We need a small stabilised camera pod to hang under our inspection and search drones. The crews inspect by day and look for people at night, and they want one camera for both. That means 10x optical zoom, a 4K picture, and a way to see in full darkness without visible light. Plan on 1,200 a year. I'd like the build cost under $900 each.

It bolts onto the drone's carrier, which is open in the middle. Four M3 screws come up from underneath, 82 mm apart across the flight direction and 24 mm along it. There are also four 3 mm locating holes at 85.4 by 40.2 mm, laid out the same way. The pod may be 150 mm tall at most, whichever way it looks, and has to turn inside a 130 mm circle to clear the landing legs. Keep it under 550 g with everything that keeps rotor buzz out of the picture. The drone gives 14 to 53 V, normally 24, and the pod may draw 55 W at the very most. Power, Ethernet and a serial line come in one plug.

It must turn round and round without ever having to unwind. With the drone level it should look from 60° up to 140° down, so past straight down and backwards. The horizon stays level while the drone leans up to 30°, and each axis should manage 180° a second. People will grab it, so the camera has to take 100 N from any side. Expect rain, dust and hovering in 40 °C air. No cables outside that can snag, and the crew must be able to swap the memory card without tools.

---

**Where the carrying structure can hide**

The view range settles the shape. From 60° up to 140° down the nose sweeps 200°, so whatever holds the ball has to stay in the other 160°. The middle of that gap lies 40° above straight back. I run the roll axis there, through the ball's centre, rising rearward.

A level roll axis behind the ball would be simpler. At 140° down, though, it leaves only 40° between the line of sight and the axis. The nose's lower edge takes 34° of that (24.7 mm at 37.2 mm out) and the 37.6 mm roll barrel another 26°, so they collide. With the slant and a relief milled in the barrel, pitch runs from 70° up to 157° down. The slant has a price: ±50° of roll levels the horizon only up to a lean of arcsin(cos 40° × sin 50°) = 36°.

So the chain runs from the mount to a yaw drum, a slanted rear arm, the roll barrel, a fork and an 83 mm ball. The ball's centre hangs 7.2 mm ahead of the yaw axis, against the weight of the arm.

A single-sided pitch arm would save a leg. But 100 N on the ball would then load the nearer pitch bearing with 100 × 31.5 / 8.9 = 354 N, and a 6 × 10 × 3 bearing holds a little over 200 N at rest. With a second leg and a floating idler bearing on the left, the same bearing sees about 54 N.

For the mount, the lower plate bolts to the carrier and the upper plate sits above it on four silicone dampers. The pod's weight presses the plates together. If a damper tears, the upper plate's ears, which reach 49.8 mm from the axis, can't fall through the 60 mm hole.

**Turning the ball without backlash**

At 48 mm focal length a sensor about 5.6 mm wide sees 6.7°, or 0.0017° a pixel in 4K. Half a degree of gear backlash would be nearly 300 pixels. I therefore use frameless motors straight on the axes, with stators of 38, 28 and 22 mm for yaw, roll and pitch. They have no gears and no brakes, so the pod goes limp without power. I accept that.

I size them for 200°/s reached in 0.1 s, which is 35 rad/s², with estimated masses of 188 g for the ball, 97 g for the fork and 92 g for the arm.

- Pitch: as a solid sphere the ball has 0.4 × 0.188 × 0.0415² = 1.3 × 10⁻⁴ kg m² and needs 4.5 mN m. The motor gives 25 continuously.
- Roll: 285 g at a 35 mm radius needs 12 mN m of 40. At rest the motor could hold that mass 14 mm off the axis.
- Yaw: 377 g at 40 mm needs 21 mN m of 60.

A brass weight under the rear of the zoom lens trims the ball.

All three joints are built alike. A turned hub carries the stator outside and two bearings inside. A hollow shaft runs through them, and its ring nut clamps the inner rings solid on a spacer. A wave washer alone sets the preload, so no tightening force passes through the balls. The encoder's magnet sits on the nut.

At 100 N on the ball's centre, the lower yaw bearing carries 100 × 70 / 8.4 = 833 N of its static 1250. The nearer roll bearing carries 100 × 59.8 / 9.4 = 636 N of 840.

The tightest spot in the fork is the leg's eye plate, 1.8 mm thick and about 13 mm wide beside the cable slot. A sideways 100 N with a 20.3 mm lever gives 2,030 N mm / 7.1 mm³ = 286 MPa, counting no help from the other leg. That is past the yield of 6061 (about 275 MPa) but well inside 7075 (about 500), so the legs are 7075, and I use it for barrel and arm too.

**Wires through three turning joints**

Endless yaw rules out a cable loop there, so a 12 mm capsule slip ring sits inside the yaw shaft. Three of its ways carry 4.5 A, against a peak of 3.3 A. From there a cable runs down a covered channel in the arm to the roll driver. The ball's harness starts at that board and passes through the roll shaft. It follows a groove in the left leg, makes a spiral loop under the side cap that takes up the pitch travel, and enters the ball through the idler. A branch follows the right leg to the pitch driver. Hard stops 3° past the roll and pitch ranges protect these cables.

A converter in the head makes 12 V at 4 A. At 14 V the full 55 W would draw 3.9 A through a 4 A fuse and a 4 A socket, which is tight, so the motors get less current when the input voltage is low.

**A ball with a wet side**

The zoom lens with its image sensor, the infrared laser lamp and the other boards mount on one milled frame. The video processor gives off 2.5 W. Its thermal pad costs about 2 K (2.5 × 0.0008 / (6 × 0.013²)). Above it stands a finned heat sink with a small blower. Cooling air needs openings and openings let rain in, so the upper shell has a closed duct wall that presses on a foam gasket on the heat sink, with drains at the back. Air and water are meant to stay on that side with the potted blower, and the electronics on the other. The card sits behind a soft, tethered hatch under the ball, with a scoop for a fingernail.

**What 1,200 a year pays for**

Die-cast links would need a tool each, and their bearing and magnet seats would still be machined. So I mill the links, turn the round joint parts and laser-cut the plates and the sheet-metal covers. The skins go the other way: milling hollow shells from solid takes machine time on every pod, while a mould is paid for once. Plastic also helps the mass. A 1.2 mm skin on this ball is about 26 cm³, which is 29 g in PC-ABS and 70 g in aluminium. For the $900 I also use the same leg on both sides, the same cap on both sides, and one driver board for roll and pitch.

**Building and opening it**

Assembly goes from the ball outward: frame, pitch joint and idler, camera, boards, cooler, bezel and shells. Then come the legs with their cables laid in, barrel and roll joint, arm, yaw joint, mount and head boards, and last the clip-on caps. The right cap comes off to reach the pitch driver, the left one to reach the cable loop. The nuts have key slots, so a joint can be opened again.

**Against the brief**

- Height: met. 129.3 mm looking level, and at most about 139 mm with a nose corner pointing down.
- 130 mm circle: met. The nose's corner stays within about 58 mm of the yaw axis, so about 116 mm across before sway.
- Mass: met on estimate. The links add up to 188 + 97 + 92 + 117 = 494 g. A budget of 450 g would promise 44 g too little, so I state 494 g, which is 56 g under the limit.
- Carrier: the M3 threads at 82 × 24 mm and the pins at 85.4 × 40.2 mm match, but pins of a full 3 mm have no play in 3 mm holes. They must be thinner, by a tolerance to be asked of the buyer.
- Endless turning, view range and 30° lean: met, at 70° up, 157° down and 36°.
- 180°/s: designed for 200, to be tested.
- 100 N: for a push through the ball's centre, the yaw and roll bearings and the fork eye hold by calculation. The small pitch bearing doesn't: a push along its axis is 100 N of thrust, where makers allow such sizes a quarter of the static rating, just over 50 N, so it must grow. Off-centre pushes, the dampers and the rest of the load path are to be worked out and tested.
- 14 to 53 V, 55 W, one plug: the voltages and the plug are met by design. The 55 W isn't yet: with all motors at 1 A the 12 V side needs 1 + 3.3 = 4.3 A, and the converter gives 4. The controller must hold the motors to 2.7 A together, and the converter reach 48 / 55 = 87% efficiency. Full load at 14 V would run fuse and socket too close to their 4 A in 40 °C air, so the controller board reads the input voltage and has the motor drivers cut their current as it falls, evenly from 1 A a motor at 18.5 V to 0.6 A at 14 V. At that efficiency it keeps the pod's draw to about 3.2 A at most, four fifths of the rating, without starving the camera. It leaves (4.3 − 3 × 0.4) × 12 = 37.2 W at 14 V, or 2.7 A plus the converter's loss, on which 180° a second and the heat of fuse and socket are to be tested.
- 10x zoom, 4K and darkness: zoom and 4K are met by the bought lens (48 / 4.8 mm) and the processor. Darkness stays open: the 850 nm lamp's 8° beam lights only the middle of the 60° widest view, which needs a wider lamp, and it can show a faint red glow from close by. If the buyer counts that as visible light, it must become a 940 nm lamp. At short range this laser can burn the retina while looking too dim to make anyone blink, so the video board feeds it through a switch that closes only while the drone reports over the serial line that it is flying. After landing, or half a second without a report, the lamp is off. In flight, distance has to protect people. If the beam is twice as strong in its middle as on average, it falls to the 20 W/m² that a naked eye may take for long at this wavelength at √(2 × 0.8 / (π × 20)) / tan 4° = 2.3 m. The handbook therefore forbids the lamp within 5 m of people, and wherever someone may be watching the drone through binoculars. The lock and the beam's real strength are to be tested before release.
- Rain, dust and 40 °C: to be tested. The vent has no mesh, and the joints have gaps instead of rubbing seals. If water or dust gets in, they need mesh and labyrinths. How hot the ball gets on up to 1.2 × 12 = 14.4 W must still be worked out.
- Rotor buzz: to be tested. The arm passes the lower plate with only about 1.8 mm for sway. The dampers' stiffness, which sets it, has yet to be calculated.
- No outside cables: met.
- Card: the hatch needs no tool; pressing the card out with a fingernail is to be tested.
- $900: not costed. Shared parts, gearless joints and moulds only where they save machining serve it. The parts list must be priced before release.

design.py (build123d, millimetres) builds the pieces and their assembly, and ends with product, the parts list, where each made piece names the folder of its shop programs. Its other words: bodies: what moves as one, the first standing still; joins: how the copies of a body hold; joints: a tree, each at 0 in the pose drawn; cables: drawn only; order: each copy with the way it comes from, and how far; show: about six seconds of the product at work; stands: false if it is held, hung or bolted down; mounted: what a wall, door or bench holds; yearly: how many are made in a year; spec: the ratings, loads, sizes and flows of such a product; drives: what moves each axis; tools: tool points with their payload. Part 1 of 3:

FILE: design.py
"""Spherical three-axis zoom camera pod on a damping mount."""

import functools
import math
from typing import NamedTuple

from build123d import *


# ---- Axes
HEIGHT = 129.3
BALL_R = 41.5
BALL_Y = -7.2  # the ball hangs ahead of the yaw axis, against the weight of the arm
SLANT = 40  # the roll axis rises rearward
ROLL_RANGE = 50
PITCH_DOWN, PITCH_UP = 157, 70
YAW_SEAT, ROLL_SEAT, PITCH_SEAT = 98.9, 46.2, 19.4  # where each joint's shaft stands on its link
OVERTRAVEL = 3  # from the end of a range to its hard stop

# ---- Screws and pins: thread, pitch, clearance hole
M2, M2_PITCH, M2_CLEAR, M2_SINK = 2, 0.4, 2.2, 4.6
M16, M16_PITCH, M16_CLEAR, M16_SINK = 1.6, 0.35, 1.8, 3.2
M3, M3_PITCH = 3, 0.5
FINE_PITCH = 0.5
ROLL_PIN_D, PITCH_PIN_D, PIN_L, PIN_OUT, PIN_PLAY = 1.5, 2.5, 6, 2, 0.05  # hardened stop pins
DOWEL_D, DOWEL_L, DOWEL_FIT = 2.5, 4, 0.02  # so much tight in the legs and free in the barrel
LEAD_IN, BOND = 0.3, 0.04
CORNER, WIDE_CORNER = 1.7, 2.5  # milled inside corners, shallow and deep

# ---- Damping mount
DAMPER_XY = 29.4
DAMPER_D, DAMPER_NECK, DAMPER_WAIST, DAMPER_BORE, DAMPER_WALL = 15.3, 8, 9.8, 5, 1.4
DAMPER_HEAD, DAMPER_HEAD_H, DAMPER_BRIM = 13.8, 4.3, 1
LOWER_Z, LOWER_T = 101.4, 2.28
LOWER_X, LOWER_Y, LOWER_SIDE, LOWER_FRONT, LOWER_HOLE = 44.7, 37.5, 21.5, 34.5, 60
CARRIER_X, CARRIER_Y = 41, 12  # tapped M3, for screws that come up through the carrier
POST_X, POST_Y, POST_D, POST_L, POST_POINT, POST_SHANK = 42.7, 20.1, 3, 4.8, 1.8, 2
UPPER_Z, UPPER_T = 114, 2.66
UPPER_R, EAR_R, SPOKE_ROOT, SPOKE_TIP = 25.3, 8.2, 10.3, 7.2
UPPER_HOLE = 36  # it centres the plate on the yaw hub's spigot

# ---- Head
DRUM_R, DRUM_WALL, DRUM_EDGE = 24.75, 1.3, 0.8
DRUM_Z, DRUM_TOP = 94.3, 113.5
LID_TOP, LID_T, LID_EDGE, BOSS_FOOT, BOSS_TOP = 126.8, 1.1, 1.2, 15, 10
LID_GAP = 0.25  # under the cover's skirt, so that its ledge clamps the power board
RIM_IN, RIM_OUT, RIM_SCREWS = 19, 23.05, 21  # rim of the yaw hub, 0.4 inside the drum
SPIGOT_IN, SPIGOT_OUT, SPIGOT_HOLES = 14.6, UPPER_HOLE / 2 - 0.1, 16.2
STANDOFF_L, STANDOFF_AF, STANDOFF_STUD, STUD_ROOM = 5, 4, 3, 0.8
SOCKET_D, SOCKET_FOOT, SOCKET_SHOULDER = 7, 9, 3
CORD, GLAND_D, GLAND_L = 1, 8.6, 1.5  # O-ring round the socket, squeezed by a fifth
SLIP_D, SLIP_L, SLIP_STUB, SLIP_FLATS, SLIP_STUB_L, SLIP_PLAY = 12, 13.5, 5, 4, 1.3, 0.3


class Wave(NamedTuple):
    """A wave washer, which preloads a joint's bearings."""

    outer: float
    bore: float
    sheet: float
    fitted: float  # heights
    free: float
    newtons: float


class Motor(NamedTuple):
    """A direct-drive joint. Heights count from the seat of the shaft's flange."""

    bore: float  # bearing: bore, outside, width
    outer: float
    width: float
    top: float  # far face of the second bearing
    land: float  # depth of the hub's shoulder between the bearings
    wave: Wave
    hollow: float  # shaft: bore, thread, flange, pilot
    thread: float
    flange: float
    pilot: float
    nut: float  # nut: thickness of its flange, its collar, and the encoder's magnet on that
    collar: float
    encoder: float
    tube: float  # stator: bore, outside, stack, its lower face, and the windings' overhang
    stator: float
    stack: float
    core_z: float
    winding: float
    ring: float  # magnet ring: outside, lower face
    ring_z: float
    back: float  # steel behind the stator's teeth, and behind the magnets
    yoke: float
    hub: float  # hub: flange, its near and far face, radius of its screws and of the lead hole
    under: float
    hub_z: float
    screws: float
    leads: float


YAW = Motor(bore=15, outer=24, width=5, top=15.1, land=1.2, wave=Wave(23.6, 20.6, 0.3, 1, 2, 25),
            hollow=SLIP_D + BOND, thread=14, flange=27, pilot=13, nut=0.7, collar=16, encoder=20,
            tube=26, stator=38, stack=5, core_z=3.2, winding=1.2, ring=42, ring_z=0, back=1.4, yoke=1.05,
            hub=2 * RIM_OUT, under=12.5, hub_z=UPPER_Z - YAW_SEAT, screws=RIM_SCREWS, leads=SPIGOT_HOLES)
ROLL = Motor(bore=10, outer=19, width=5, top=16.1, land=1.2, wave=Wave(18.6, 15.3, 0.25, 1, 1.7, 25),
             hollow=6, thread=8, flange=26, pilot=9, nut=0.7, collar=9.5, encoder=12.5,
             tube=21, stator=28, stack=6, core_z=2.6, winding=0.9, ring=31.4, ring_z=2.3, back=0.9, yoke=0.9,
             hub=29, under=9.8, hub_z=12.6, screws=12.6, leads=12.4)
PITCH = Motor(bore=6, outer=10, width=3, top=13.6, land=0.7, wave=Wave(9.8, 8, 0.15, 0.6, 0.95, 10),
              hollow=3, thread=5, flange=20, pilot=6, nut=1.8, collar=7, encoder=12,
              tube=12, stator=22, stack=5, core_z=3.2, winding=1.2, ring=25, ring_z=2.7, back=0.9, yoke=0.7,
              hub=24, under=9.7, hub_z=12, screws=9.5, leads=10.3)
FLANGE_T, BEARING_Z, RACE, AIR_GAP, MAGNET_ARC = 1.4, 1.7, 0.8, 0.25, 18
ENCODER_T, PILOT_L, LEAD_HOLE = 2, 1, 2
THREAD_UNDER, RUN_OUT = 0.3, 1  # a shaft's thread begins under the bearing's face, and runs out before the seat
SEAT_PLAY, SHAFT_PLAY = 0.02, 0.01  # both rings of a bearing slide into place
LINER_WALL, SLEEVE_BORE, SLEEVE_HOLE, KEY_SLOT, KEY_DEPTH = 0.5, 1.4, 2.5, 1.6, 0.8
YAW_SCREWS, PITCH_SCREWS = 11, 7  # radius of the screws in the shaft's flange
YAW_MOUTH = 11
TONGUE_SCREWS = [(x, y) for x in (-9, 9) for y in (-4.7, 4.7)]
TONGUE_DOWEL = (12.3, 4.4)
HUB_PILOT, HUB_PILOT_L = 13, 1.6  # pitch hub and idler spindle, in the fork's eyes

# ---- Arm: s runs along the roll axis from the ball's centre, t across it and upward
ARM_R, ARM_FACE, ARM_BACK, ARM_BEVEL = 18.7, 55.6, 61.3, 2.4
COVER_W, COVER_T, COVER_BEND, COVER_HORN, DRAIN = 34.4, 1.21, 2.5, 3.5, 1.6
BEND_RELIEF = 0.9  # at both ends of the bend, for the milled corner of the recess
COVER_SCREWS = [(-11.5, 0), (11.5, 0), (0, -11.5)]
CHANNEL_W, CHANNEL_Z = 6.6, 98.1  # harness way
TUNNEL_LOW, TUNNEL_HIGH, MOUTH_HIGH, MOUTH_S = 15.4, 20.6, 24.7, 60.2
RING_SEAT_Z, SUMP_Z, SUMP_IN, SUMP_OUT, BAY = 101.3, 96.7, 13.6, 20, 33
LAND, LAND_R, RELIEF, RELIEF_X = 1.4, 1.9, 0.8, 9.5  # lands under the driver boards
WEB_HOLE, REBATE_R = ROLL.tube + 0.2, 15.4
BACK_R, BACK_TOP, BACK_LEAN, BACK_END, BACK_TAPER, BACK_CORNER = 16, 69, 36, 21.8, 15, 6.5  # rear cover
BACK_WALL, BACK_FOOT, BACK_WELL, BACK_FLOOR = 1, 3.1, 3.6, 1.2
BACK_BROW, BACK_SLOPE = 1.9, 22  # its top falls toward the drum, to pass under the dampers as the pod sways
BACK_SCREWS = [(-6.2, -16.4), (6.2, -16.4)]

# ---- Fork
BARREL_R, BARREL_END, BARREL_FLAT, BARREL_ROOM = 18.8, 55.2, 16.5, 29
FORK_R = 42.6  # inner face, round the ball
SLOT_W, SLOT_S, SLOT_LEAD, TONGUE_X, TONGUE_PLAY = 16, 45, 0.5, 3, 0.16  # the legs' tongues lie in a slot of the barrel
SHOULDER_PLAY = 0.15  # between the barrel's flat and a leg, which its dowel alone locates
SHOULDER_X = BARREL_FLAT + SHOULDER_PLAY
STEP_X, STEP_S, STEP_W = 23.3, 48.3, 24.4
KNEE, ELBOW, TOE, TOE_TIP = (STEP_X, 41.3), (34.6, 34.7), (37.1, 22.5), (35.1, 20.3)
LEG_W, LUG_W, LUG_S, LUG_R, SEGMENT_W = 15.4, 8, 54.5, 2.5, 17
EYE_X, EYE_T, EYE_R, EYE_GRIP = 31.4, 1.8, 18.9, 0.9
EYE_NOTCH_R, EYE_NOTCH_ARC, EYE_REBATE = 15.6, 26, 0.6  # the cap's tabs catch in four notches, where the dome leaves them length to spring
HEEL = (EYE_X, math.sqrt(FORK_R**2 - EYE_X**2))
WAY_W, WAY_R, WAY_X, WAY_BEND, WAY_NOTCH = 3.4, 45.2, 34.2, 6.5, 11  # harness way
GRIP_L, GRIP_S, GRIP_Y, GRIP_WALL = 4, 22.5, 7, 0.35  # sleeves that hold the cables
HARNESS_D, BRANCH_D = 1, 0.8
STRIP_W, STRIP_T, STRIP_FROM, STRIP_TO = 8, 0.46, 5, 45
ROLL_PIN_R, PITCH_PIN_R = 17.25, 10
NOSE_RELIEF_W, NOSE_RELIEF_T, NOSE_RELIEF_S = 26, 11, 40.8  # the nose passes here at the end of pitch
CAP_X, CAP_R, CAP_WALL = EYE_X, 26.7, 1.2  # the rim ends in a narrow land, as a feather edge doesn't fill
TAB_W, TAB_T, TAB_SLIT, TAB_ROOT, CAP_BARB, CAP_RELEASE = 2.6, 0.9, 1.2, 0.4, 0.3, 40  # four snap tabs
IDLER_END, IDLER_BORE, IDLER_FLOAT = 24.1, 7, 0.25
IDLER_SEAT, IDLER_OUTER, IDLER_WIDTH = 10, 15, 4  # bearing 6700

# ---- Ball, about its centre
WALL, DRAFT = 1.2, 0.5
FLAT_X, NOSE_Y, NOSE_DRAFT, NOSE_BLEND = 30.8, -37.2, 9, 4
BEZEL_X, BEZEL_TOP, BEZEL_BOTTOM, BEZEL_CORNER, BEZEL_T = 27, 25.3, -23.5, 7.5, 2.2
CROWN_R, CHEEK_R = 130, 300  # bow of the nose's top and bottom, and of its sides
BAND, BAND_SUNK, GROOVES, GROOVE_PITCH, GROOVE_W, GROOVE_DEEP = 6, 0.5, 23, 2.27, 0.6, 0.4
LENS, LENS_D, HOOD_D, HOOD_L, GLASS_D, GLASS_T = (-4.4, -2.2), 38.5, 40, 5.6, 23, 1
LAMP, LAMP_D, LAMP_THROAT, LAMP_GLASS = (18.8, -14.6), 11, 8, 9.8
VENT_X, VENT_Z, VENT_Y, VENT_ARC, VENT_CORNER, VENT_LIP = 18, 30.5, -11.6, 38, 3, 27
INLETS, INLET_PITCH, INLET_W, INLET_Y, INLET_L = 7, 4, 2, 19, 10
DUCT_X, DUCT_R, DUCT_CORNER, DUCT_TIP, DUCT_ROOT = 18.8, 30.4, 4, 0.9, 1.3
DRAIN_ANGLE, DRAIN_SILL = 24, 0.8
FOAM_T, FOAM_FITTED, GASKET_W, LENS_GASKET = 1.5, 1, 3, (25.2, 29.2)
SHELL_X, SHELL_Y, WELL_D = 26.1, 16.8, 3.2
SHELL_SCREWS = [(x * SHELL_X, y * SHELL_Y) for x in (-1, 1) for y in (-1, 1)]
HATCH_X, HATCH_W, HATCH_L, HATCH_T, NOTCH_W, NOTCH_L = -13, 20, 26, 1.3, 1.8, 13
# The inside of the ball
HATCH_LEDGE, HATCH_FLOOR, SCOOP_W, SCOOP_DEEP, DISH_Z = 1.2, 1, 4.2, 1.5, -37.8
CARD_MOUTH, CARD_FUNNEL = (1.5, 12), 0.6  # for a microSD card, 1 x 11
CATCH_X, CATCH_Y, CATCH_L, CATCH_T, CATCH_BARB = -16.5, 10.2, 5, 1.2, 0.5
TETHER, TETHER_W, TETHER_T, TETHER_END, TETHER_BARB = (-6.2, 9.8), 2, 1, -28.5, 0.8
FRAME_X, FRAME_Y, FRAME_TOP, CHEEK_T, EAR_H = 28.6, 13.8, 18, 5, 5
BLOCK_X, FLOOR_T, RIB_H, LASER_TAIL, POST_W = 16.6, 2.2, 1, 6, 19
ZOOM_W, ZOOM_H, ZOOM_FRONT, ZOOM_BACK = 28, 32, -29, 27.5
ZOOM_SCREWS = [(LENS[0] + x, y) for x in (-8.5, 8.5) for y in (-9.5, 9.5)]
FLOOR_Z = LENS[1] - ZOOM_H / 2 - FLOOR_T
RIB_Z = FLOOR_Z - RIB_H
SINK_SCREWS = [(x * SHELL_X, y) for x in (-1, 1) for y in (-6.5, 6.5)]
SINK_Z, SINK_T, SINK_R, SINK_X, FIN_END, FIN_DOME, FIN_REACH = 21.8, 1.5, 32.3, 20.3, -2, 39.3, 28.6
FINS, FIN_PITCH, FIN_T = 12, 2.8, 1
BLOWER_Y, BLOWER_W, BLOWER_H = 10.5, 20, 6
BLOWER_LEADS, GROMMET_D, GROMMET_BORE = (12.8, 23.6), 3.2, 1.2
BLOWER_SCREWS = [(-8, BLOWER_Y + 8), (8, BLOWER_Y + 8)]
CHIP, CHIP_W, CHIP_H, PAD_T, PEDESTAL = (0, -4), 13, 1.2, 0.8, 0.8
WEIGHT_W, WEIGHT_L, WEIGHT_T, WEIGHT_Y, WEIGHT_SCREWS = 24, 11, 4.76, 21, [(-7, 0), (7, 0)]

# ---- Boards
THIN, THICK = 0.8, 1
POWER_D, POWER_Z = 46, UPPER_Z + UPPER_T + STANDOFF_L
POWER_WINDOW, WINDOW_Y = (7, 5), 9.5
CONTROL_D, CONTROL_Z = 36.6, 117.2
DRIVER_D, DRIVER_HOLE, DRIVER_SCREWS, LEAD_NOTCH = 29, 13.2, 12.6, 4.4
VIDEO_X, VIDEO_FRONT, VIDEO_BACK, VIDEO_EAR = 23, -21, 21.5, 7.2
SENSOR_W, SENSOR_LOW, SENSOR_HIGH, SENSOR_SCREWS = 29, -12, 21.5, 12
CARD_X, CARD_W, CARD_L, CARD_SCREWS, CARD_SLOT = -13, 28, 27, 11.8, (4, 0)
IMU_X, IMU_W, IMU_L, IMU_SCREWS = 9.5, 16, 27, 10.5

UP = (Align.CENTER, Align.CENTER, Align.MIN)
DOWN = (Align.CENTER, Align.CENTER, Align.MAX)
FRONT = Plane(origin=(0, 0, 0), x_dir=(1, 0, 0), z_dir=(0, -1, 0))
ARM_PLANE = Plane(Pos(0, BALL_Y, BALL_R - DRUM_Z) * Rot(SLANT - 90, 0, 0))
CORNER_T = (DRUM_Z - BALL_R - ARM_FACE * math.sin(math.radians(SLANT))) / math.cos(math.radians(SLANT))
CORNER_Y = (ARM_PLANE.from_local_coords((0, -CORNER_T, ARM_FACE))).Y


def tan(angle):
    return math.tan(math.radians(angle))


def polar(r, angle):
    return (r * math.cos(math.radians(angle)), r * math.sin(math.radians(angle)))


def four(r, first=45):
    return [polar(r, first + 90 * k) for k in range(4)]


def section(*points, plane=Plane.XZ):
    """A closed outline through the points; a third number rounds that corner."""
    with BuildSketch(plane) as outline:
        Polygon(*[p[:2] for p in points], align=None)
        for p in (p for p in points if len(p) > 2):
            fillet(outline.vertices().sort_by_distance((p[0], p[1], 0))[0], p[2])
    return outline.sketch


def sector(inner, outer, middle, half, plane=Plane.XY):
    """Part of a ring, half degrees to each side of middle."""
    with BuildSketch(plane) as part_ring:
        Circle(outer)
        Circle(inner, mode=Mode.SUBTRACT)
        Polygon((0, 0), *[polar(3 * outer, middle + half * k / 2) for k in range(-2, 3)], align=None, mode=Mode.INTERSECT)
    return part_ring.sketch


def sphere(r):
    """A sphere with its poles on the pitch axis."""
    return Rot(0, 90, 0) * Rot(0, 0, 90) * Solid.make_sphere(r)


def tapped(d, pitch, depth):
    """The room of a blind thread that runs down from z = 0."""
    core = (d - pitch) / 2
    outline = section((0, 0), (0, -depth - 1.6 * pitch), (core, -depth - 1.6 * pitch), (core, -depth), (d / 2, -depth), (d / 2, 0))
    return Solid.revolve(outline.face(), 360, Axis.Z)


# ================================================================ Damping mount


def make_lower_plate():
    with BuildPart() as plate:
        with BuildSketch():
            side = [(LOWER_FRONT, -LOWER_Y, 5), (LOWER_X, -LOWER_SIDE, 1), (LOWER_X, LOWER_SIDE, 1), (LOWER_FRONT, LOWER_Y, 5)]
            add(section(*side, *[(-x, -y, r) for x, y, r in side], plane=Plane.XY))
            Circle(LOWER_HOLE / 2, mode=Mode.SUBTRACT)
        extrude(amount=LOWER_T)
        with GridLocations(2 * DAMPER_XY, 2 * DAMPER_XY, 2, 2):
            Hole(DAMPER_NECK / 2)
        with GridLocations(2 * CARRIER_X, 2 * CARRIER_Y, 2, 2):
            Hole(M3 / 2)
        with GridLocations(2 * POST_X, 2 * POST_Y, 2, 2):
            Hole(POST_SHANK / 2)
    return plate.part


def make_mount_pin():
    shank, top = POST_SHANK / 2 - BOND / 2, LOWER_T - 0.1  # bonded in the reamed hole
    with BuildPart() as pin:
        revolve(section((0, -POST_L), (0.4, -POST_L), (POST_D / 2, POST_POINT - POST_L), (POST_D / 2, 0), (shank, 0),
                        (shank, top - LEAD_IN), (shank - 0.15, top), (0, top)), Axis.Z)
    return pin.part


def make_damper():
    half = (UPPER_Z - LOWER_Z - LOWER_T) / 2
    neck, bore, head = DAMPER_NECK / 2, DAMPER_BORE / 2, DAMPER_HEAD / 2
    with BuildPart() as damper:
        with BuildSketch(Plane.XZ):
            with BuildLine():
                for way, plate in ((1, UPPER_T), (-1, LOWER_T)):
                    seat = half + plate
                    end = [(DAMPER_WAIST / 2, half), (neck, half), (neck, seat), (head, seat), (head, seat + DAMPER_BRIM),
                           (neck, seat + DAMPER_HEAD_H - 0.4), (neck, seat + DAMPER_HEAD_H), (bore, seat + DAMPER_HEAD_H), (bore, half - 0.5)]
                    Polyline(*[(r, way * z) for r, z in end])
                ThreePointArc((DAMPER_WAIST / 2, half), (DAMPER_D / 2, 0), (DAMPER_WAIST / 2, -half))
                ThreePointArc((bore, half - 0.5), (DAMPER_D / 2 - DAMPER_WALL, 0), (bore, 0.5 - half))  # hollow
            make_face()
        revolve(axis=Axis.Z)
    return damper.part


def make_upper_plate():
    reach = DAMPER_XY * math.sqrt(2)
    root, tip = math.sqrt(UPPER_R**2 - SPOKE_ROOT**2) - 0.5, reach - math.sqrt(EAR_R**2 - SPOKE_TIP**2) + 0.2
    with BuildPart() as plate:
        with BuildSketch() as outline:
            Circle(UPPER_R)
            with PolarLocations(0, 4, 45):
                Polygon((root, -SPOKE_ROOT), (tip, -SPOKE_TIP), (tip, SPOKE_TIP), (root, SPOKE_ROOT), align=None)
            with PolarLocations(reach, 4, 45):
                Circle(EAR_R)
            fillet([v for v in outline.vertices() if min(abs(v.X), abs(v.Y)) > 1 and math.hypot(v.X, v.Y) < reach], 1.5)
        extrude(amount=UPPER_T)
        Hole(UPPER_HOLE / 2)
        with PolarLocations(reach, 4, 45):
            Hole(DAMPER_NECK / 2)
        with Locations(*[(x, y, UPPER_T) for x, y in four(RIM_SCREWS, 0)]):
            CounterSinkHole(M2_CLEAR / 2, M2_SINK / 2, counter_sink_angle=90)
        with Locations(*four(RIM_SCREWS)):
            Hole(M2 / 2)
    return plate.part


# ================================================================ Head


def make_drum_cover():
    base = UPPER_Z + UPPER_T
    top, boss, ledge, inner = LID_TOP - base, HEIGHT - base, STANDOFF_L + THICK, DRUM_R - DRUM_WALL + 0.15
    hole, roof = SOCKET_D / 2 + 0.1, LID_TOP - base - LID_T
    with BuildPart() as cover:
        revolve(section((inner, LID_GAP), (DRUM_R, LID_GAP), (DRUM_R, top, LID_EDGE), (BOSS_FOOT / 2, top), (BOSS_TOP / 2, boss), (hole, boss),
                        (hole, roof + GLAND_L), (GLAND_D / 2, roof + GLAND_L), (GLAND_D / 2, roof + LEAD_IN), (GLAND_D / 2 + LEAD_IN, roof),
                        (RIM_IN, roof), (RIM_IN, ledge), (inner, ledge)), Axis.Z)
        with Locations(*[(x, y, top) for x, y in four(RIM_SCREWS)]):
            CounterSinkHole(M2_CLEAR / 2, M2_SINK / 2, counter_sink_angle=90)
    return cover.part


# ================================================================ Joints


def tip_z(m):
    """Where shaft, nut and encoder magnet end."""
    return m.top + m.nut + ENCODER_T


def bearing_tube(m, end):
    """The hub's section from its far end, down through both bearing seats, and out along the stator's seat.
    The second bearing is bonded against the shoulder; the first floats, and the wave washer presses it away from there."""
    seat, land, tube = (m.outer + SEAT_PLAY) / 2, m.outer / 2 - m.land, m.tube / 2 - BOND / 2
    first, second, core = BEARING_Z + m.width + m.wave.fitted, m.top - m.width, m.core_z + m.stack
    return [(seat + LEAD_IN, end), (seat, end - LEAD_IN), (seat, second), (land, second), (land, first), (seat, first),
            (seat, BEARING_Z + LEAD_IN), (seat + LEAD_IN, BEARING_Z), (tube - LEAD_IN, BEARING_Z), (tube, BEARING_Z + LEAD_IN),
            (tube, core), (tube + 0.6, core), (tube + 0.6, m.under)]


def make_yaw_hub():
    m, end = YAW, CONTROL_Z - YAW_SEAT
    with BuildPart() as hub:
        revolve(section(*bearing_tube(m, m.hub_z), (RIM_OUT - LEAD_IN, m.under), (RIM_OUT, m.under + LEAD_IN), (RIM_OUT, m.hub_z), (SPIGOT_OUT, m.hub_z),
                        (SPIGOT_OUT, end - LEAD_IN), (SPIGOT_OUT - LEAD_IN, end), (SPIGOT_IN, end), (SPIGOT_IN, m.hub_z)), Axis.Z)
        with Locations(*four(m.screws, 0)):
            Hole(M2 / 2)
        with Locations(*[(x, y, m.hub_z) for x, y in four(m.screws)]):  # room for the ends of the standoffs' studs
            Cylinder(M2_CLEAR / 2, STUD_ROOM, align=DOWN, mode=Mode.SUBTRACT)
        with Locations(*CONTROL_HOLES):
            Hole(M16 / 2)
        with Locations((0, -m.leads)):
            Hole(LEAD_HOLE / 2)
    return hub.part


def make_roll_hub():
    m, r, tube = ROLL, ROLL.hub / 2 - 0.025, ROLL.tube / 2  # the flange is the pilot, 0.05 under its recess
    with BuildPart() as hub:
        revolve(section(*bearing_tube(m, m.top), (r, m.under), (r, m.hub_z - LEAD_IN), (r - LEAD_IN, m.hub_z), (tube, m.hub_z),
                        (tube, m.top - LEAD_IN), (tube - LEAD_IN, m.top)), Axis.Z)
        with Locations(*four(m.screws)):
            Hole(M16 / 2)
        with Locations((0, -m.leads)):
            Hole(LEAD_HOLE / 2)
    return hub.part


def eye_flange():
    """Flange and pilot by which the pitch hub and the idler spindle sit in a leg's eye."""
    m, pilot = PITCH, HUB_PILOT / 2 - 0.02
    end = m.hub_z + HUB_PILOT_L
    return [(m.hub / 2, m.under), (m.hub / 2, m.hub_z), (pilot, m.hub_z), (pilot, end - LEAD_IN), (pilot - LEAD_IN, end)]


def make_pitch_hub():
    m = PITCH
    with BuildPart() as hub:
        revolve(section(*bearing_tube(m, m.hub_z + HUB_PILOT_L), *eye_flange()), Axis.Z)
        with Locations(*four(m.screws)):
            Hole(M2 / 2)
        with Locations((0, -m.leads)):
            Hole(LEAD_HOLE / 2)
    return hub.part


def make_idler_spindle():
    tip, seat, bore, end = IDLER_END - PITCH_SEAT, IDLER_SEAT / 2 - 0.01, IDLER_BORE / 2, PITCH.hub_z + HUB_PILOT_L
    shoulder = FRAME_X - PITCH_SEAT + IDLER_FLOAT
    with BuildPart() as spindle:
        revolve(section((bore + LEAD_IN, end), (bore, end - LEAD_IN), (bore, tip + LEAD_IN), (bore + LEAD_IN, tip), (seat - LEAD_IN, tip), (seat, tip + LEAD_IN),
                        (seat, shoulder), (seat + 0.7, shoulder), (seat + 0.7, PITCH.under), *eye_flange()), Axis.Z)
        with Locations(*four(PITCH.screws)):
            Hole(M2 / 2)
        with Locations((0, PITCH_PIN_R)):
            Hole((PITCH_PIN_D + PIN_PLAY) / 2)
    return spindle.part


def shaft(m, screws, slip_ring=False):
    seat, end, bore, pilot = (m.bore - SHAFT_PLAY) / 2, m.thread / 2, m.hollow / 2, m.pilot / 2 - 0.02
    step, tip = m.top - THREAD_UNDER - RUN_OUT, tip_z(m)
    inside = [(bore + 0.2, tip), (bore, tip - 0.2), (bore, 0.5 - PILOT_L), (bore + 0.5, -PILOT_L)]
    if slip_ring:  # its capsule stands on a shoulder of the bore
        inside = [*inside[:2], (bore, tip - SLIP_L), (YAW_MOUTH / 2, tip - SLIP_L), (YAW_MOUTH / 2, -PILOT_L)]
    with BuildPart() as piece:
        revolve(section(*inside, (pilot - LEAD_IN, -PILOT_L), (pilot, LEAD_IN - PILOT_L), (pilot, 0), (m.flange / 2, 0), (m.flange / 2, FLANGE_T),
                        (seat + 0.7, FLANGE_T), (seat + 0.7, BEARING_Z), (seat, BEARING_Z), (seat, step - 0.2), (seat - 0.2, step),
                        (end, step), (end, tip - LEAD_IN), (end - LEAD_IN, tip)), Axis.Z)
        with Locations(*[(x, y, FLANGE_T) for x, y in screws]):
            CounterSinkHole(M2_CLEAR / 2, M2_SINK / 2, counter_sink_angle=90)
    return piece.part


def make_yaw_shaft():
    return shaft(YAW, four(YAW_SCREWS), slip_ring=True)


def make_roll_shaft():
    return shaft(ROLL, TONGUE_SCREWS)


def make_pitch_shaft():
    return shaft(PITCH, four(PITCH_SCREWS))


def spacer(m):
    """Between the inner rings, so that the nut clamps them tight without loading the balls."""
    bore, r, length = (m.bore + BOND) / 2, m.bore / 2 + RACE, m.top - 2 * m.width - BEARING_Z
    with BuildPart() as sleeve:
        revolve(section((bore + 0.2, 0), (r, 0), (r, length), (bore, length), (bore, 0.2)), Axis.Z)
    return sleeve.part


def make_yaw_spacer():
    return spacer(YAW)


def make_roll_spacer():
    return spacer(ROLL)


def make_pitch_spacer():
    return spacer(PITCH)


def ring_nut(m):
    """It bears on the inner ring only and carries the encoder's magnet; a tubular key turns it by two slots inside the magnet."""
    bore, flange, collar, end = m.thread / 2, m.bore / 2 + 1, (m.collar - BOND) / 2, m.nut + ENCODER_T
    with BuildPart() as nut:
        revolve(section((bore, 0), (flange, 0), (flange, m.nut), (collar, m.nut), (collar, end - 0.2), (collar - 0.2, end), (bore, end)), Axis.Z)
        with Locations((0, 0, end)):
            Box(2 * flange, KEY_SLOT, KEY_DEPTH, align=DOWN, mode=Mode.SUBTRACT)
    return nut.part


def make_yaw_nut():
    return ring_nut(YAW)


def make_roll_nut():
    return ring_nut(ROLL)


def make_pitch_nut():
    return ring_nut(PITCH)


# ================================================================ Arm

ROLL_STOP = ROLL_RANGE + OVERTRAVEL + math.degrees(math.asin(ROLL_PIN_D / 2 / ROLL_PIN_R))


def arm_outline(r, s, length=60):
    """Round about the roll axis, with straight sides toward the drum."""
    with BuildSketch(ARM_PLANE.offset(s)) as outline:
        with Locations((0, -length / 2)):
            SlotCenterToCenter(length, 2 * r, rotation=90)
    return outline.sketch


def make_arm():
    top, seat, inner = DRUM_TOP - DRUM_Z, YAW_SEAT - DRUM_Z, DRUM_R - DRUM_WALL
    ring, recess = YAW.ring / 2 + BOND, COVER_W / 2 + 0.1
    face, back, hub_seat = ARM_PLANE.offset(ARM_FACE), ARM_PLANE.offset(ARM_BACK), ROLL_SEAT + ROLL.hub_z
    knee = ARM_PLANE.from_local_coords((0, ARM_R + 1, ARM_FACE))
    with BuildPart() as arm:
        # the slanted arm, bevelled at the back
        extrude(arm_outline(ARM_R, ARM_BACK), amount=-30)
        chamfer(arm.faces().sort_by(Axis(ARM_PLANE.origin, ARM_PLANE.z_dir))[-1].edges(), ARM_BEVEL)
        side = section((15, 0), (CORNER_Y, 0), (knee.Y, knee.Z), (knee.Y + 10, knee.Z), (knee.Y + 10, top), (15, top), plane=Plane.YZ)
        extrude(side, amount=DRUM_R, both=True, mode=Mode.INTERSECT)
        # the drum
        revolve(section((0, 0), (DRUM_R, 0, DRUM_EDGE), (DRUM_R, top), (0, top)), Axis.Z)
        revolve(section((0, top), (0, seat), (SUMP_IN, seat), (SUMP_IN, SUMP_Z - DRUM_Z), (SUMP_OUT, SUMP_Z - DRUM_Z), (SUMP_OUT, seat), (ring, seat),
                        (ring, RING_SEAT_Z - DRUM_Z - LEAD_IN), (ring + LEAD_IN, RING_SEAT_Z - DRUM_Z), (inner, RING_SEAT_Z - DRUM_Z), (inner, top)), Axis.Z, mode=Mode.SUBTRACT)
        with BuildSketch(Plane.XY.offset(SUMP_Z - DRUM_Z)) as bays:
            for angle in (0, 180, 270):
                add(sector(SUMP_IN + 1, inner - 0.2, angle, BAY))
            fillet(bays.vertices(), WIDE_CORNER)
        extrude(amount=top, mode=Mode.SUBTRACT)
        Cylinder(YAW.pilot / 2, top, align=UP, mode=Mode.SUBTRACT)
        # recess for the cover, under the drum and down the arm
        with BuildSketch():
            Circle(recess)
            Rectangle(2 * recess, CORNER_Y + COVER_T * tan((90 - SLANT) / 2), align=(Align.CENTER, Align.MIN))
        extrude(amount=COVER_T, mode=Mode.SUBTRACT)
        reach = CORNER_T + COVER_T * tan((90 - SLANT) / 2)
        extrude(section((-recess, -reach), (recess, -reach), (recess, 0, CORNER), (-recess, 0, CORNER), plane=face), amount=COVER_T, mode=Mode.SUBTRACT)
        # harness way
        with BuildSketch():
            with Locations((0, 10)):
                SlotCenterToCenter(20, CHANNEL_W, rotation=90)
        extrude(amount=CHANNEL_Z - DRUM_Z, mode=Mode.SUBTRACT)
        for high, end in ((TUNNEL_HIGH, ARM_BACK), (MOUTH_HIGH, MOUTH_S)):
            with BuildSketch(ARM_PLANE.offset(end)):
                with Locations((0, -(TUNNEL_LOW + high) / 2)):
                    RectangleRounded(CHANNEL_W, high - TUNNEL_LOW, WIDE_CORNER)
            extrude(amount=ARM_FACE - end - 3, mode=Mode.SUBTRACT)
        # seat of the roll hub, and the rebate in which the stop pin runs
        with BuildSketch(face):
            Circle(ROLL.hub / 2)
        extrude(amount=hub_seat - ARM_FACE, mode=Mode.SUBTRACT)
        with BuildSketch(face) as rebate:
            add(sector(REBATE_R, ARM_R + 4, 90, ROLL_STOP))
            fillet(rebate.vertices(), CORNER)
        extrude(amount=PIN_OUT + 0.2, mode=Mode.SUBTRACT)
        # the driver board lies on two lands, clear of the hub's end
        with BuildSketch(back) as relief:
            Circle(DRIVER_D / 2 + 0.4)
            Rectangle(2 * RELIEF_X, 2 * ARM_R, mode=Mode.INTERSECT)
            fillet(relief.vertices(), CORNER)
            with Locations(*four(ROLL.screws)):
                Circle(M16_SINK / 2 + 0.3)
        extrude(amount=-RELIEF, mode=Mode.SUBTRACT)
        with BuildSketch(back):
            with Locations(*DRIVER_HOLES):
                Circle(LAND_R)
        extrude(amount=LAND)
        with Locations(ARM_PLANE.offset(ARM_BACK - RELIEF)):
            Hole(WEB_HOLE / 2, 3)
            with Locations(*four(ROLL.screws)):
                CounterSinkHole(M16_CLEAR / 2, M16_SINK / 2, 3, counter_sink_angle=90)
            with Locations((0, ROLL.leads)):
                Hole(SLEEVE_HOLE / 2, 3)
            with Locations(*DRIVER_HOLES, *BACK_SCREWS):
                Hole(M16 / 2, 5)
        with Locations(*[(x, y, 0) for x, y in four(YAW_SCREWS)]):
            Hole(M2 / 2, seat + 0.5)
        with Locations(*[(x, y, 0) for x, y in COVER_SCREWS]):
            Hole(M16 / 2, seat + 0.5)
    return arm.part


def make_arm_cover():
    half, turn = COVER_W / 2, 90 - SLANT
    down, out = Vector(*polar(1, -turn)), Vector(*polar(1, SLANT))
    corner, setback = Vector(CORNER_Y, 0), COVER_BEND * tan(turn / 2)
    end = corner + down * (CORNER_T - COVER_HORN)
    with BuildPart() as cover:
        with BuildSketch(Plane.YZ):
            with BuildLine():
                a, b = corner - Vector(setback, 0), corner + down * setback
                Polyline(a, (-half, 0), (-half, COVER_T), a + Vector(0, COVER_T))
                RadiusArc(a + Vector(0, COVER_T), b + out * COVER_T, COVER_BEND + COVER_T)
                Polyline(b + out * COVER_T, end + out * COVER_T, end, b)
                RadiusArc(a, b, COVER_BEND)
            make_face()
        extrude(amount=half, both=True)
        for x in (-half, half):
            extrude(sector(1, 2 * COVER_BEND, 90 - turn / 2, turn / 2, Plane(origin=(x, a.X, -COVER_BEND), x_dir=(0, 1, 0), z_dir=(1, 0, 0))), amount=BEND_RELIEF, both=True, mode=Mode.SUBTRACT)
        with BuildSketch():
            Rectangle(COVER_W + 2, half + 1, align=(Align.CENTER, Align.MAX))
            Circle(half, mode=Mode.SUBTRACT)
        extrude(amount=COVER_T, mode=Mode.SUBTRACT)
        with Locations(ARM_PLANE.offset(ARM_FACE)):
            Hole(ROLL.hub / 2 + 0.3, 3)
        with Locations(Plane.XY.rotated((180, 0, 0))):
            with Locations(*[(x, -y) for x, y in COVER_SCREWS]):
                CounterSinkHole(M16_CLEAR / 2, M16_SINK / 2, 2, counter_sink_angle=90)
        with Locations(Pos(0, CORNER_Y, 0) * Rot(-turn / 2, 0, 0)):
            Hole(DRAIN / 2, 3)
    return cover.part


def back_outline(inset, z):
    """Round about the roll axis, and narrowing toward the drum."""
    r, end = BACK_R - inset, BACK_END - inset
    x, y = polar(r, -BACK_TAPER)
    tail = x - (end + y) * tan(BACK_TAPER)
    with BuildSketch(Plane.XY.offset(z)) as outline:
        with BuildLine() as rim:
            Polyline((x, y), (tail, -end), (-tail, -end), (-x, y))
            fillet(rim.vertices().group_by(Axis.Y)[0], BACK_CORNER - inset)
            ThreePointArc((-x, y), (0, r), (x, y))
        make_face()
    return outline.sketch


BACK_H = BACK_TOP - ARM_BACK


def back_body(wall):
    """The rear cover's outside, or what lies a wall inside it."""
    foot, top = BACK_FOOT - wall * tan(BACK_LEAN / 2), BACK_H - wall
    brow = Plane(Pos(0, -BACK_END, BACK_BROW) * Rot(BACK_SLOPE, 0, 0)).offset(-wall)
    with BuildPart() as body:
        loft([back_outline(wall, 0), back_outline(wall + 0.05, foot), back_outline(wall + (top - foot) * tan(BACK_LEAN), top)], ruled=True)
        split(bisect_by=brow, keep=Keep.BOTTOM)
    return body.part


def make_rear_cover():
    with BuildPart() as cover:
        add(back_body(0))
        add(back_body(BACK_WALL), mode=Mode.SUBTRACT)
        with BuildPart() as bosses:
            with Locations(*BACK_SCREWS):
                Cone(BACK_WELL / 2 + 0.9, BACK_WELL / 2 + 1.1, BACK_H, align=UP)
            add(back_body(BACK_WALL / 2), mode=Mode.INTERSECT)
        with Locations(*[(x, y, BACK_FLOOR) for x, y in BACK_SCREWS]):
            Cone(BACK_WELL / 2, BACK_WELL / 2 + 0.12, BACK_H, align=UP, mode=Mode.SUBTRACT)
            Hole(M16_CLEAR / 2)
    return cover.part


# ================================================================ Fork


DOWELS = [(way * TONGUE_DOWEL[0], way * TONGUE_DOWEL[1]) for way in (1, -1)]


def make_roll_barrel():
    ring, room, ring_s = ROLL.ring / 2 + BOND, BARREL_ROOM / 2, ROLL_SEAT + ROLL.ring_z
    with BuildPart() as barrel:
        with BuildSketch(Plane.XY.offset(30)):
            Circle(BARREL_R)
        extrude(amount=BARREL_END - 30)
        with BuildSketch(Plane.XY.offset(30)):
            Rectangle(2 * BARREL_FLAT, STEP_W)  # shoulders that meet the legs
        extrude(amount=STEP_S - 30)
        Box(2 * BARREL_FLAT, 2 * BARREL_R + 2, BARREL_END, align=UP, mode=Mode.INTERSECT)
        Sphere(FORK_R, rotation=(0, 0, 90), mode=Mode.SUBTRACT)
        Box(2 * BARREL_R, SLOT_W, SLOT_S, align=UP, mode=Mode.SUBTRACT)
        rim, mouth = math.sqrt(FORK_R**2 - (SLOT_W / 2) ** 2) + SLOT_LEAD, SLOT_W / 2 + 2 * SLOT_LEAD  # lead-in for the tongues
        revolve(section((rim, -SLOT_W / 2), (rim, SLOT_W / 2), (rim - 2 * SLOT_LEAD, mouth), (rim - 2 * SLOT_LEAD, -mouth), plane=Plane.XY), Axis.Y, mode=Mode.SUBTRACT)
        with BuildSketch() as pockets:
            Circle(BARREL_R - WALL)
            Rectangle(2 * BARREL_R, SLOT_W + 2 * WALL, mode=Mode.SUBTRACT)
            fillet(pockets.vertices().filter_by(lambda v: abs(v.X) > 5), CORNER)
        extrude(amount=SLOT_S, mode=Mode.SUBTRACT)
        with Locations((0, NOSE_RELIEF_T)):
            Box(NOSE_RELIEF_W, BARREL_R, NOSE_RELIEF_S, align=(Align.CENTER, Align.MIN, Align.MIN), mode=Mode.SUBTRACT)
        revolve(section((0, 0), (ROLL.pilot / 2, 0), (ROLL.pilot / 2, ROLL_SEAT), (room, ROLL_SEAT), (room, ring_s), (ring, ring_s), (ring, BARREL_END - 0.2),
                        (ring + 0.2, BARREL_END), (0, BARREL_END)), Axis.Z, mode=Mode.SUBTRACT)
        with Locations(*TONGUE_SCREWS):
            Hole(M2_CLEAR / 2)
        with Locations(*DOWELS):
            Hole((DOWEL_D + DOWEL_FIT) / 2)
        with Locations((0, ROLL_PIN_R, BARREL_END)):
            Cylinder((ROLL_PIN_D + PIN_PLAY) / 2, PIN_L - PIN_OUT + 0.5, align=DOWN, mode=Mode.SUBTRACT)
    return barrel.part


def way_outline():
    """The floor of the harness way in a leg."""
    with BuildSketch(Plane.XZ) as way:
        Circle(WAY_R)
        with Locations((0, TOE_TIP[1] - 1)):
            Rectangle(WAY_X, WAY_R, align=(Align.MIN, Align.MIN), mode=Mode.INTERSECT)
        fillet(way.vertices().group_by(Axis.X)[-1].sort_by(Axis.Y)[-1], WAY_BEND)
    return way.sketch


def make_fork_leg():
    eye_out, side = EYE_X + EYE_T, Plane.YZ
    tongue = (TONGUE_X, math.sqrt(FORK_R**2 - TONGUE_X**2))
    with BuildPart() as leg:
        with BuildSketch(Plane.XZ) as contour:
            with BuildLine():
                Polyline(tongue, (TONGUE_X, SLOT_S), (SHOULDER_X, SLOT_S), (SHOULDER_X, STEP_S), (STEP_X, STEP_S), KNEE, ELBOW, TOE, TOE_TIP,
                         (eye_out, TOE_TIP[1]), (eye_out, 0), (EYE_X, 0), HEEL)
                RadiusArc(tongue, HEEL, FORK_R)
            make_face()
            for corner in (KNEE, HEEL):
                fillet(contour.vertices().sort_by_distance((*corner, 0))[0], 3.3)
        extrude(amount=STEP_W / 2, both=True)
        half = [(0, (SLOT_W - TONGUE_PLAY) / 2), (SHOULDER_X, (SLOT_W - TONGUE_PLAY) / 2), (SHOULDER_X, STEP_W / 2), (ELBOW[0], LEG_W / 2), (TOE[0], LEG_W / 2)]
        extrude(section(*[(x, -y) for x, y in half], *half[::-1], plane=Plane.XY), amount=STEP_S, mode=Mode.INTERSECT)
        # the leg completes the barrel's round, and carries a lug there
        with BuildSketch(Plane.XY.offset(STEP_S)):
            Circle(BARREL_R)
            with Locations((SHOULDER_X, 0)):
                Rectangle(BARREL_R, SEGMENT_W, align=(Align.MIN, Align.CENTER), mode=Mode.INTERSECT)
                Rectangle(BARREL_R - SHOULDER_X, LUG_W, align=(Align.MIN, Align.CENTER))
        extrude(amount=BARREL_END - STEP_S)
        lug = section((-LUG_W / 2, STEP_S), (LUG_W / 2, STEP_S), (LUG_W / 2, LUG_S, LUG_R), (-LUG_W / 2, LUG_S, LUG_R), plane=side.offset(BARREL_R))
        extrude(lug, amount=STEP_X - BARREL_R)
        # the eye, with two lands for the board, and rebated notches for the cap's tabs
        with BuildSketch(side.offset(EYE_X)):
            Circle(EYE_R)
        extrude(amount=EYE_T)
        with BuildSketch(side.offset(eye_out)):
            with Locations(*DRIVER_HOLES):
                Circle(LAND_R)
        extrude(amount=LAND)
        for floor, depth in ((EYE_NOTCH_R, EYE_T), (EYE_NOTCH_R - EYE_REBATE, EYE_T - EYE_GRIP)):
            with BuildSketch(side.offset(EYE_X)) as notches:
                for k in range(4):
                    add(sector(floor, EYE_R + CORNER, 45 + 90 * k, EYE_NOTCH_ARC / 2))
                fillet(notches.vertices(), CORNER)
            extrude(amount=depth, mode=Mode.SUBTRACT)
        with Locations(side.offset(eye_out)):
            Hole(HUB_PILOT / 2, 3)
            with Locations(*four(PITCH.screws)):
                CounterSinkHole(M2_CLEAR / 2, M2_SINK / 2, 3, counter_sink_angle=90)
            with Locations((0, -PITCH.leads)):
                Hole(SLEEVE_HOLE / 2, 3)
            with Locations((0, PITCH_PIN_R)):  # it bears the stop pin's tail
                Hole(PITCH_PIN_D / 2 + PIN_PLAY, 3)
            with Locations(*DRIVER_HOLES):
                Hole(M16 / 2, 3)
        # harness way
        extrude(way_outline(), amount=WAY_W / 2, both=True, mode=Mode.SUBTRACT)
        with BuildSketch(side.offset(EYE_X)):
            with Locations((0, TOE_TIP[1] - 3)):
                SlotCenterToCenter(6, WAY_W, rotation=90)
        extrude(amount=WAY_X - EYE_X, mode=Mode.SUBTRACT)
        with BuildSketch(Plane.XY.offset(SLOT_S)):
            SlotOverall(2 * WAY_NOTCH, WAY_W)
        extrude(amount=-3, mode=Mode.SUBTRACT)
        with Locations(*[(x, y, SLOT_S) for x, y in TONGUE_SCREWS if x > 0]):
            Hole(M2 / 2, 6)
        with Locations((*TONGUE_DOWEL, SLOT_S)):
            Hole((DOWEL_D - DOWEL_FIT) / 2, 6)
    return leg.part


def make_wire_cover():
    with BuildPart() as strip:
        extrude(sector(FORK_R - STRIP_T, FORK_R, 90 - (STRIP_FROM + STRIP_TO) / 2, (STRIP_TO - STRIP_FROM) / 2, Plane.XZ), amount=STRIP_W / 2, both=True)
    return strip.part


CAP_NOTCH_W, CAP_NOTCH_S = 17.8, TOE_TIP[1] - 0.3


def cap_notch():
    return section((-CAP_NOTCH_W / 2, CAP_NOTCH_S, 0.5), (CAP_NOTCH_W / 2, CAP_NOTCH_S, 0.5), (CAP_NOTCH_W / 2, BALL_R), (-CAP_NOTCH_W / 2, BALL_R), plane=Plane.XY)


SKIRT, TAB_R = EYE_R + 0.1, EYE_NOTCH_R + 0.1


def at_tabs(width, draft):
    """What lies within that width about the cap's four tabs, widening by the draft toward the dome."""
    tip, root = width / 2, width / 2 + (BALL_R - EYE_X) * tan(draft)
    with BuildPart() as bars:
        for turn in (45, 135):
            extrude(section((-tip, EYE_X), (tip, EYE_X), (root, BALL_R), (-root, BALL_R), plane=Plane.XZ.rotated((0, 0, turn))), amount=CAP_R, both=True)
    return bars.part


def make_side_cap():
    seat, crown = EYE_X + EYE_T, BALL_R - CAP_WALL / 2
    catch, bead = seat - EYE_GRIP + (TAB_R - EYE_NOTCH_R) / tan(CAP_RELEASE), EYE_NOTCH_R - CAP_BARB
    crest = catch - (TAB_R - bead) / tan(CAP_RELEASE)
    with BuildPart() as cap:
        # a skirt that centres it on the eye and seats there
        revolve(section((SKIRT, EYE_X + LEAD_IN), (SKIRT + LEAD_IN, EYE_X), (SKIRT + 0.9, EYE_X), (SKIRT + 1.15, crown), (EYE_R - 0.9, crown), (EYE_R - 0.7, seat), (SKIRT, seat)), Axis.Z)
        add(at_tabs(TAB_W + 2 * TAB_SLIT, -2 * DRAFT), mode=Mode.SUBTRACT)
        with BuildPart() as tabs:  # each springs over a notch's floor, with a ramp both ways
            revolve(section((TAB_R, EYE_X), (TAB_R + TAB_T, EYE_X), (TAB_R + TAB_T + 0.12, crown), (TAB_R - 0.12, crown), (TAB_R, seat), (TAB_R, catch), (bead, crest)), Axis.Z)
            add(at_tabs(TAB_W, 2 * DRAFT), mode=Mode.INTERSECT)
        Sphere(crown, mode=Mode.INTERSECT)
        with Locations((0, BALL_R / 2)):
            Box(CAP_NOTCH_W, BALL_R, BALL_R, align=UP, mode=Mode.SUBTRACT)
        with BuildSketch(Plane.XZ) as dome:
            Circle(BALL_R)
            Circle(BALL_R - CAP_WALL, mode=Mode.SUBTRACT)
            with Locations((0, CAP_X)):
                Rectangle(CAP_R, BALL_R, align=(Align.MIN, Align.MIN), mode=Mode.INTERSECT)
        revolve(axis=Axis.Z)
        extrude(cap_notch(), amount=BALL_R, mode=Mode.SUBTRACT)
        roots = cap.edges().filter_by(GeomType.CIRCLE).filter_by(lambda e: bead < e.radius < TAB_R + 2 * TAB_T and e.center().Z > seat)
        fillet(roots, TAB_ROOT)  # of the tabs, on both faces
    return cap.part


# ================================================================ Ball


def nose_outline(grow, y, drop=0):
    """The bezel's outline, with bowed sides and round corners."""
    with BuildSketch(FRONT.offset(-y)) as outline:
        with Locations((0, BEZEL_TOP - drop - CROWN_R)):
            Circle(CROWN_R + grow)
        with Locations((0, BEZEL_BOTTOM + CROWN_R)):
            Circle(CROWN_R + grow, mode=Mode.INTERSECT)
        for side in (-1, 1):
            with Locations(Pos(side * (BEZEL_X - CHEEK_R), 0) * Rot(0, 0, 90)):
                Circle(CHEEK_R + grow, mode=Mode.INTERSECT)
        fillet(outline.vertices(), BEZEL_CORNER + grow)
    return outline.sketch


def nose(grow, start, end):
    """The nose between two depths; it widens toward the ball."""
    with BuildPart() as block:
        loft([nose_outline(grow + (y - NOSE_Y) * tan(NOSE_DRAFT), y) for y in (start, end)], ruled=True)
    return block.part


def flats(inset):
    """What lies between the ball's two flats, which lean in from the parting."""
    x, lean = FLAT_X - inset, 50 * tan(DRAFT + 0.1)
    return section((x, 0), (x - lean, 50), (lean - x, 50), (-x, 0), (lean - x, -50), (x - lean, -50))


@functools.cache
def ball_body(inset):
    """The ball with its nose, or what lies a wall inside it."""
    with BuildPart() as body:
        add(nose(WALL - inset, NOSE_Y - 5 * inset, -12))
        if not inset:
            fillet(body.faces().sort_by(Axis.Y)[0].edges(), 0.5)
        add(sphere(BALL_R - inset).split(FRONT.offset(-NOSE_Y - 1), Keep.BOTTOM))
        if not inset:
            root = body.edges().filter_by(lambda e: all(abs((e @ u).length - BALL_R) < 0.01 and (e @ u).Y < -12 for u in (0.1, 0.5, 0.9)))
            fillet(root, NOSE_BLEND)
        extrude(flats(inset), amount=60, both=True, mode=Mode.INTERSECT)
    return body.part


SIDE_HOLE = PITCH.hub + 1

@functools.cache
def hollow_ball():
    with BuildPart() as shell:
        add(ball_body(0))
        add(ball_body(WALL), mode=Mode.SUBTRACT)
        Cylinder(SIDE_HOLE / 2, 2 * BALL_R, rotation=(0, 90, 0), mode=Mode.SUBTRACT)
    return shell.part


def bezel_ledge(way):
    """A rib behind the bezel, at the top or the bottom of the nose."""
    y = NOSE_Y + BEZEL_T
    with BuildPart() as ledge:
        extrude(nose_outline(1, y), amount=-1)
        extrude(nose_outline(-0.6, y), amount=-1, mode=Mode.SUBTRACT)
        Box(28, 2 * BALL_R, BALL_R, align=UP if way > 0 else DOWN, mode=Mode.INTERSECT)
    return ledge.part


def shell_bosses(way, d):
    """Four screw bosses from the frame's ears to the wall, each tied to a flat."""
    with BuildPart() as bosses:
        with BuildSketch(Plane.XY.offset(way * EAR_H / 2)):
            for x, y in SHELL_SCREWS:
                with Locations((x, y)):
                    Circle(d / 2)
        extrude(amount=way * 32, taper=-DRAFT - 0.1)
        with BuildSketch(Plane.XY.offset(way * (EAR_H / 2 + 1))):
            for x, y in SHELL_SCREWS:
                with Locations((x + math.copysign(3, x), y)):
                    Rectangle(4, 2.8)
        extrude(amount=way * 30, taper=-DRAFT - 0.1)
        add(ball_body(WALL / 2), mode=Mode.INTERSECT)
    return bosses.part


def vent():
    """The crescent opening over the fins."""
    with BuildPart() as opening:
        extrude(section((-VENT_X, VENT_Z, VENT_CORNER), (VENT_X, VENT_Z, VENT_CORNER), (VENT_X + 0.5, 50), (-VENT_X - 0.5, 50)), amount=BALL_R)
        with BuildSketch(Plane.XY.offset(VENT_Z - 3)):
            Circle(VENT_LIP)
            Rectangle(2 * (VENT_X - VENT_CORNER), BALL_R, align=(Align.CENTER, Align.MAX), mode=Mode.INTERSECT)
        extrude(amount=5)
        with Locations((0, VENT_Y - VENT_ARC, 20)):
            Cone(VENT_ARC - 0.3, VENT_ARC + 0.3, 35, align=UP, mode=Mode.INTERSECT)
    return opening.part


def inlets():
    with BuildPart() as slots:
        with BuildSketch(Plane.XY.offset(25)):
            with Locations((0, INLET_Y)):
                with GridLocations(INLET_PITCH, 0, INLETS, 1):
                    SlotOverall(INLET_L, INLET_W - 0.3, rotation=90)
        extrude(amount=17, taper=-1)
    return slots.part


DECK = SINK_Z + SINK_T
DUCT_Z = DECK + FOAM_FITTED


def duct_outline(grow, z=0):
    """The middle of the duct's wall, grown by so much."""
    with BuildSketch(Plane.XY.offset(z)) as outline:
        Circle(DUCT_R + grow)
        Rectangle(2 * (DUCT_X + grow), 2 * BALL_R, mode=Mode.INTERSECT)
        fillet(outline.vertices(), DUCT_CORNER + grow)
    return outline.sketch


def duct_side(way):
    """What lies within the outer (1) or the inner (-1) face of the duct's wall."""
    with BuildPart() as body:
        loft([duct_outline(way * DUCT_TIP / 2, DUCT_Z), duct_outline(way * DUCT_ROOT / 2, BALL_R)], ruled=True)
    return body.part


def drains():
    """Rain leaves the duct at the back."""
    with BuildPart() as slots:
        with BuildSketch(Plane.XY.offset(DUCT_Z + DRAIN_SILL)):
            with PolarLocations(DUCT_R + 1.5, 2, 90 - DRAIN_ANGLE, 2 * DRAIN_ANGLE, endpoint=True):
                SlotOverall(7, INLET_W)
        extrude(amount=8, taper=-1)
    return slots.part


def make_duct_gasket():
    with BuildPart() as gasket:
        extrude(duct_outline(GASKET_W / 2), amount=FOAM_T)
        extrude(duct_outline(-GASKET_W / 2), amount=FOAM_T, mode=Mode.SUBTRACT)
    return gasket.part


def make_upper_shell():
    tip, root = DUCT_TIP / 2, DUCT_ROOT / 2
    with BuildPart() as shell:
        add(hollow_ball())
        split(bisect_by=Plane.XY)
        add(shell_bosses(1, 4.6))
        add(bezel_ledge(1))
        with BuildPart() as duct:  # a closed wall that presses on the heat sink's gasket, and keeps the cooling air from the electronics
            add(duct_side(1))
            extrude(section((2 - DUCT_X, DUCT_Z), (DUCT_X - 2, DUCT_Z), (DUCT_X - 1.8, BALL_R), (1.8 - DUCT_X, BALL_R)), amount=BALL_R, dir=(0, 1, 0))
            add(duct_side(-1), mode=Mode.SUBTRACT)
            with BuildPart() as partition:  # the air has to pass the blower
                y, low, half, end = BLOWER_Y - BLOWER_W / 2 + 0.6, DECK + 0.3, BLOWER_W / 2 + 0.3, DUCT_X - GASKET_W / 2 - 0.3
                extrude(section((y - tip, low), (y + tip, low), (y + root, BALL_R), (y - root, BALL_R), plane=Plane.YZ), amount=DUCT_X, both=True)
                extrude(section((-half - 0.1, low), (half + 0.1, low), (half, low + BLOWER_H), (-half, low + BLOWER_H)), amount=BALL_R, both=True, mode=Mode.SUBTRACT)
                with Locations((end + 2, y, DUCT_Z), (-end - 2, y, DUCT_Z)):
                    Box(4, 4, 2, align=DOWN, mode=Mode.SUBTRACT)
            add(sphere(BALL_R - WALL / 2), mode=Mode.INTERSECT)
        add(vent(), mode=Mode.SUBTRACT)
        add(inlets(), mode=Mode.SUBTRACT)
        add(drains(), mode=Mode.SUBTRACT)
        with Locations(*[(x, y, EAR_H / 2) for x, y in SHELL_SCREWS]):
            Cylinder(1.3, 3.5, align=UP, mode=Mode.SUBTRACT)  # seat of an M1.6 heat-set insert
            Cone(1.2, 0.95, 21, align=UP, mode=Mode.SUBTRACT)
    return shell.part


def hatch_prism(inset, low=-BALL_R - 1, high=-25):
    with BuildPart() as prism:
        with BuildSketch(Plane.XY.offset(low)):
            with Locations((HATCH_X, 0)):
                RectangleRounded(HATCH_W - 2 * inset, HATCH_L - 2 * inset, 2.5 - inset)
        extrude(amount=high - low)
    return prism.part


def wells():
    with BuildPart() as holes:
        with Locations(*[(x, y, -EAR_H / 2 - WALL) for x, y in SHELL_SCREWS]):
            Cone(WELL_D / 2 + 30 * tan(DRAFT + 0.1), WELL_D / 2, 30, align=DOWN)
            Cylinder(M16_CLEAR / 2, WALL, align=UP)
    return holes.part


HATCH_SEAT = BALL_R - HATCH_T
HATCH_EDGE = HATCH_X - HATCH_W / 2
CARD_MOUTH_X = CARD_X + CARD_SLOT[0]


def hatch_hollow(wall):
    """The recess for the hatch, with a scoop under its notch and a dish round the card, grown by a wall."""
    with BuildPart() as hollow:
        add(hatch_prism(-wall))
        add(sphere(HATCH_SEAT - wall), mode=Mode.SUBTRACT)
        with BuildPart() as scoop:
            with Locations((HATCH_EDGE + SCOOP_W / 2, 0, 0)):
                Box(SCOOP_W + 2 * wall, NOTCH_L + 2 * wall, BALL_R, align=DOWN)
            add(sphere(HATCH_SEAT - SCOOP_DEEP - wall), mode=Mode.SUBTRACT)
        add(hatch_prism(HATCH_LEDGE - wall, high=DISH_Z + wall))
    return hollow.part


def hatch_slots():
    """Through the recess's floor: for the card, with a funnel, and for the hatch's catches and tether."""
    with BuildPart() as slots:
        with BuildSketch(Plane.XY.offset(DISH_Z)) as wide:
            with Locations((CARD_MOUTH_X, 0)):
                Rectangle(*[size + 2 * CARD_FUNNEL for size in CARD_MOUTH])
        with BuildSketch(Plane.XY.offset(DISH_Z + CARD_FUNNEL)) as narrow:
            with Locations((CARD_MOUTH_X, 0)):
                Rectangle(*CARD_MOUTH)
        loft()
        with BuildSketch(Plane.XY.offset(-BALL_R)):
            with Locations((CARD_MOUTH_X, 0)):
                Rectangle(*CARD_MOUTH)
            room = CATCH_T + CATCH_BARB + 0.2
            with Locations((CATCH_X, 0)):
                with GridLocations(0, 2 * CATCH_Y + 0.1 - room, 1, 2):
                    Rectangle(CATCH_L + 0.4, room)
            with Locations(TETHER):
                Rectangle(TETHER_T + 0.4, TETHER_W + 0.4)
        extrude(amount=12)
    return slots.part


def make_lower_shell():
    inner = BALL_R - WALL
    with BuildPart() as shell:
        add(hollow_ball())
        split(bisect_by=Plane.XY, keep=Keep.BOTTOM)
        add(shell_bosses(-1, WELL_D + 1.8))
        add(bezel_ledge(-1))
        with BuildPart() as lip:  # it locates the upper shell
            revolve(section((inner - 0.15, 1.5), (inner - 1.05, 1.5), (inner - 1.25, -11), (inner + 0.4, -3), (inner + 0.4, 0), (inner - 0.1, 0)), Axis.Z)
            Box(52, BALL_R, 30, align=(Align.CENTER, Align.MIN, Align.CENTER), mode=Mode.INTERSECT)
        with BuildPart() as floor:  # the recess is closed, so that a card finds no way but its slot
            add(hatch_hollow(HATCH_FLOOR))
            add(sphere(BALL_R - WALL / 2), mode=Mode.INTERSECT)
        add(hatch_hollow(0), mode=Mode.SUBTRACT)
        add(hatch_slots(), mode=Mode.SUBTRACT)
        add(wells(), mode=Mode.SUBTRACT)
    return shell.part
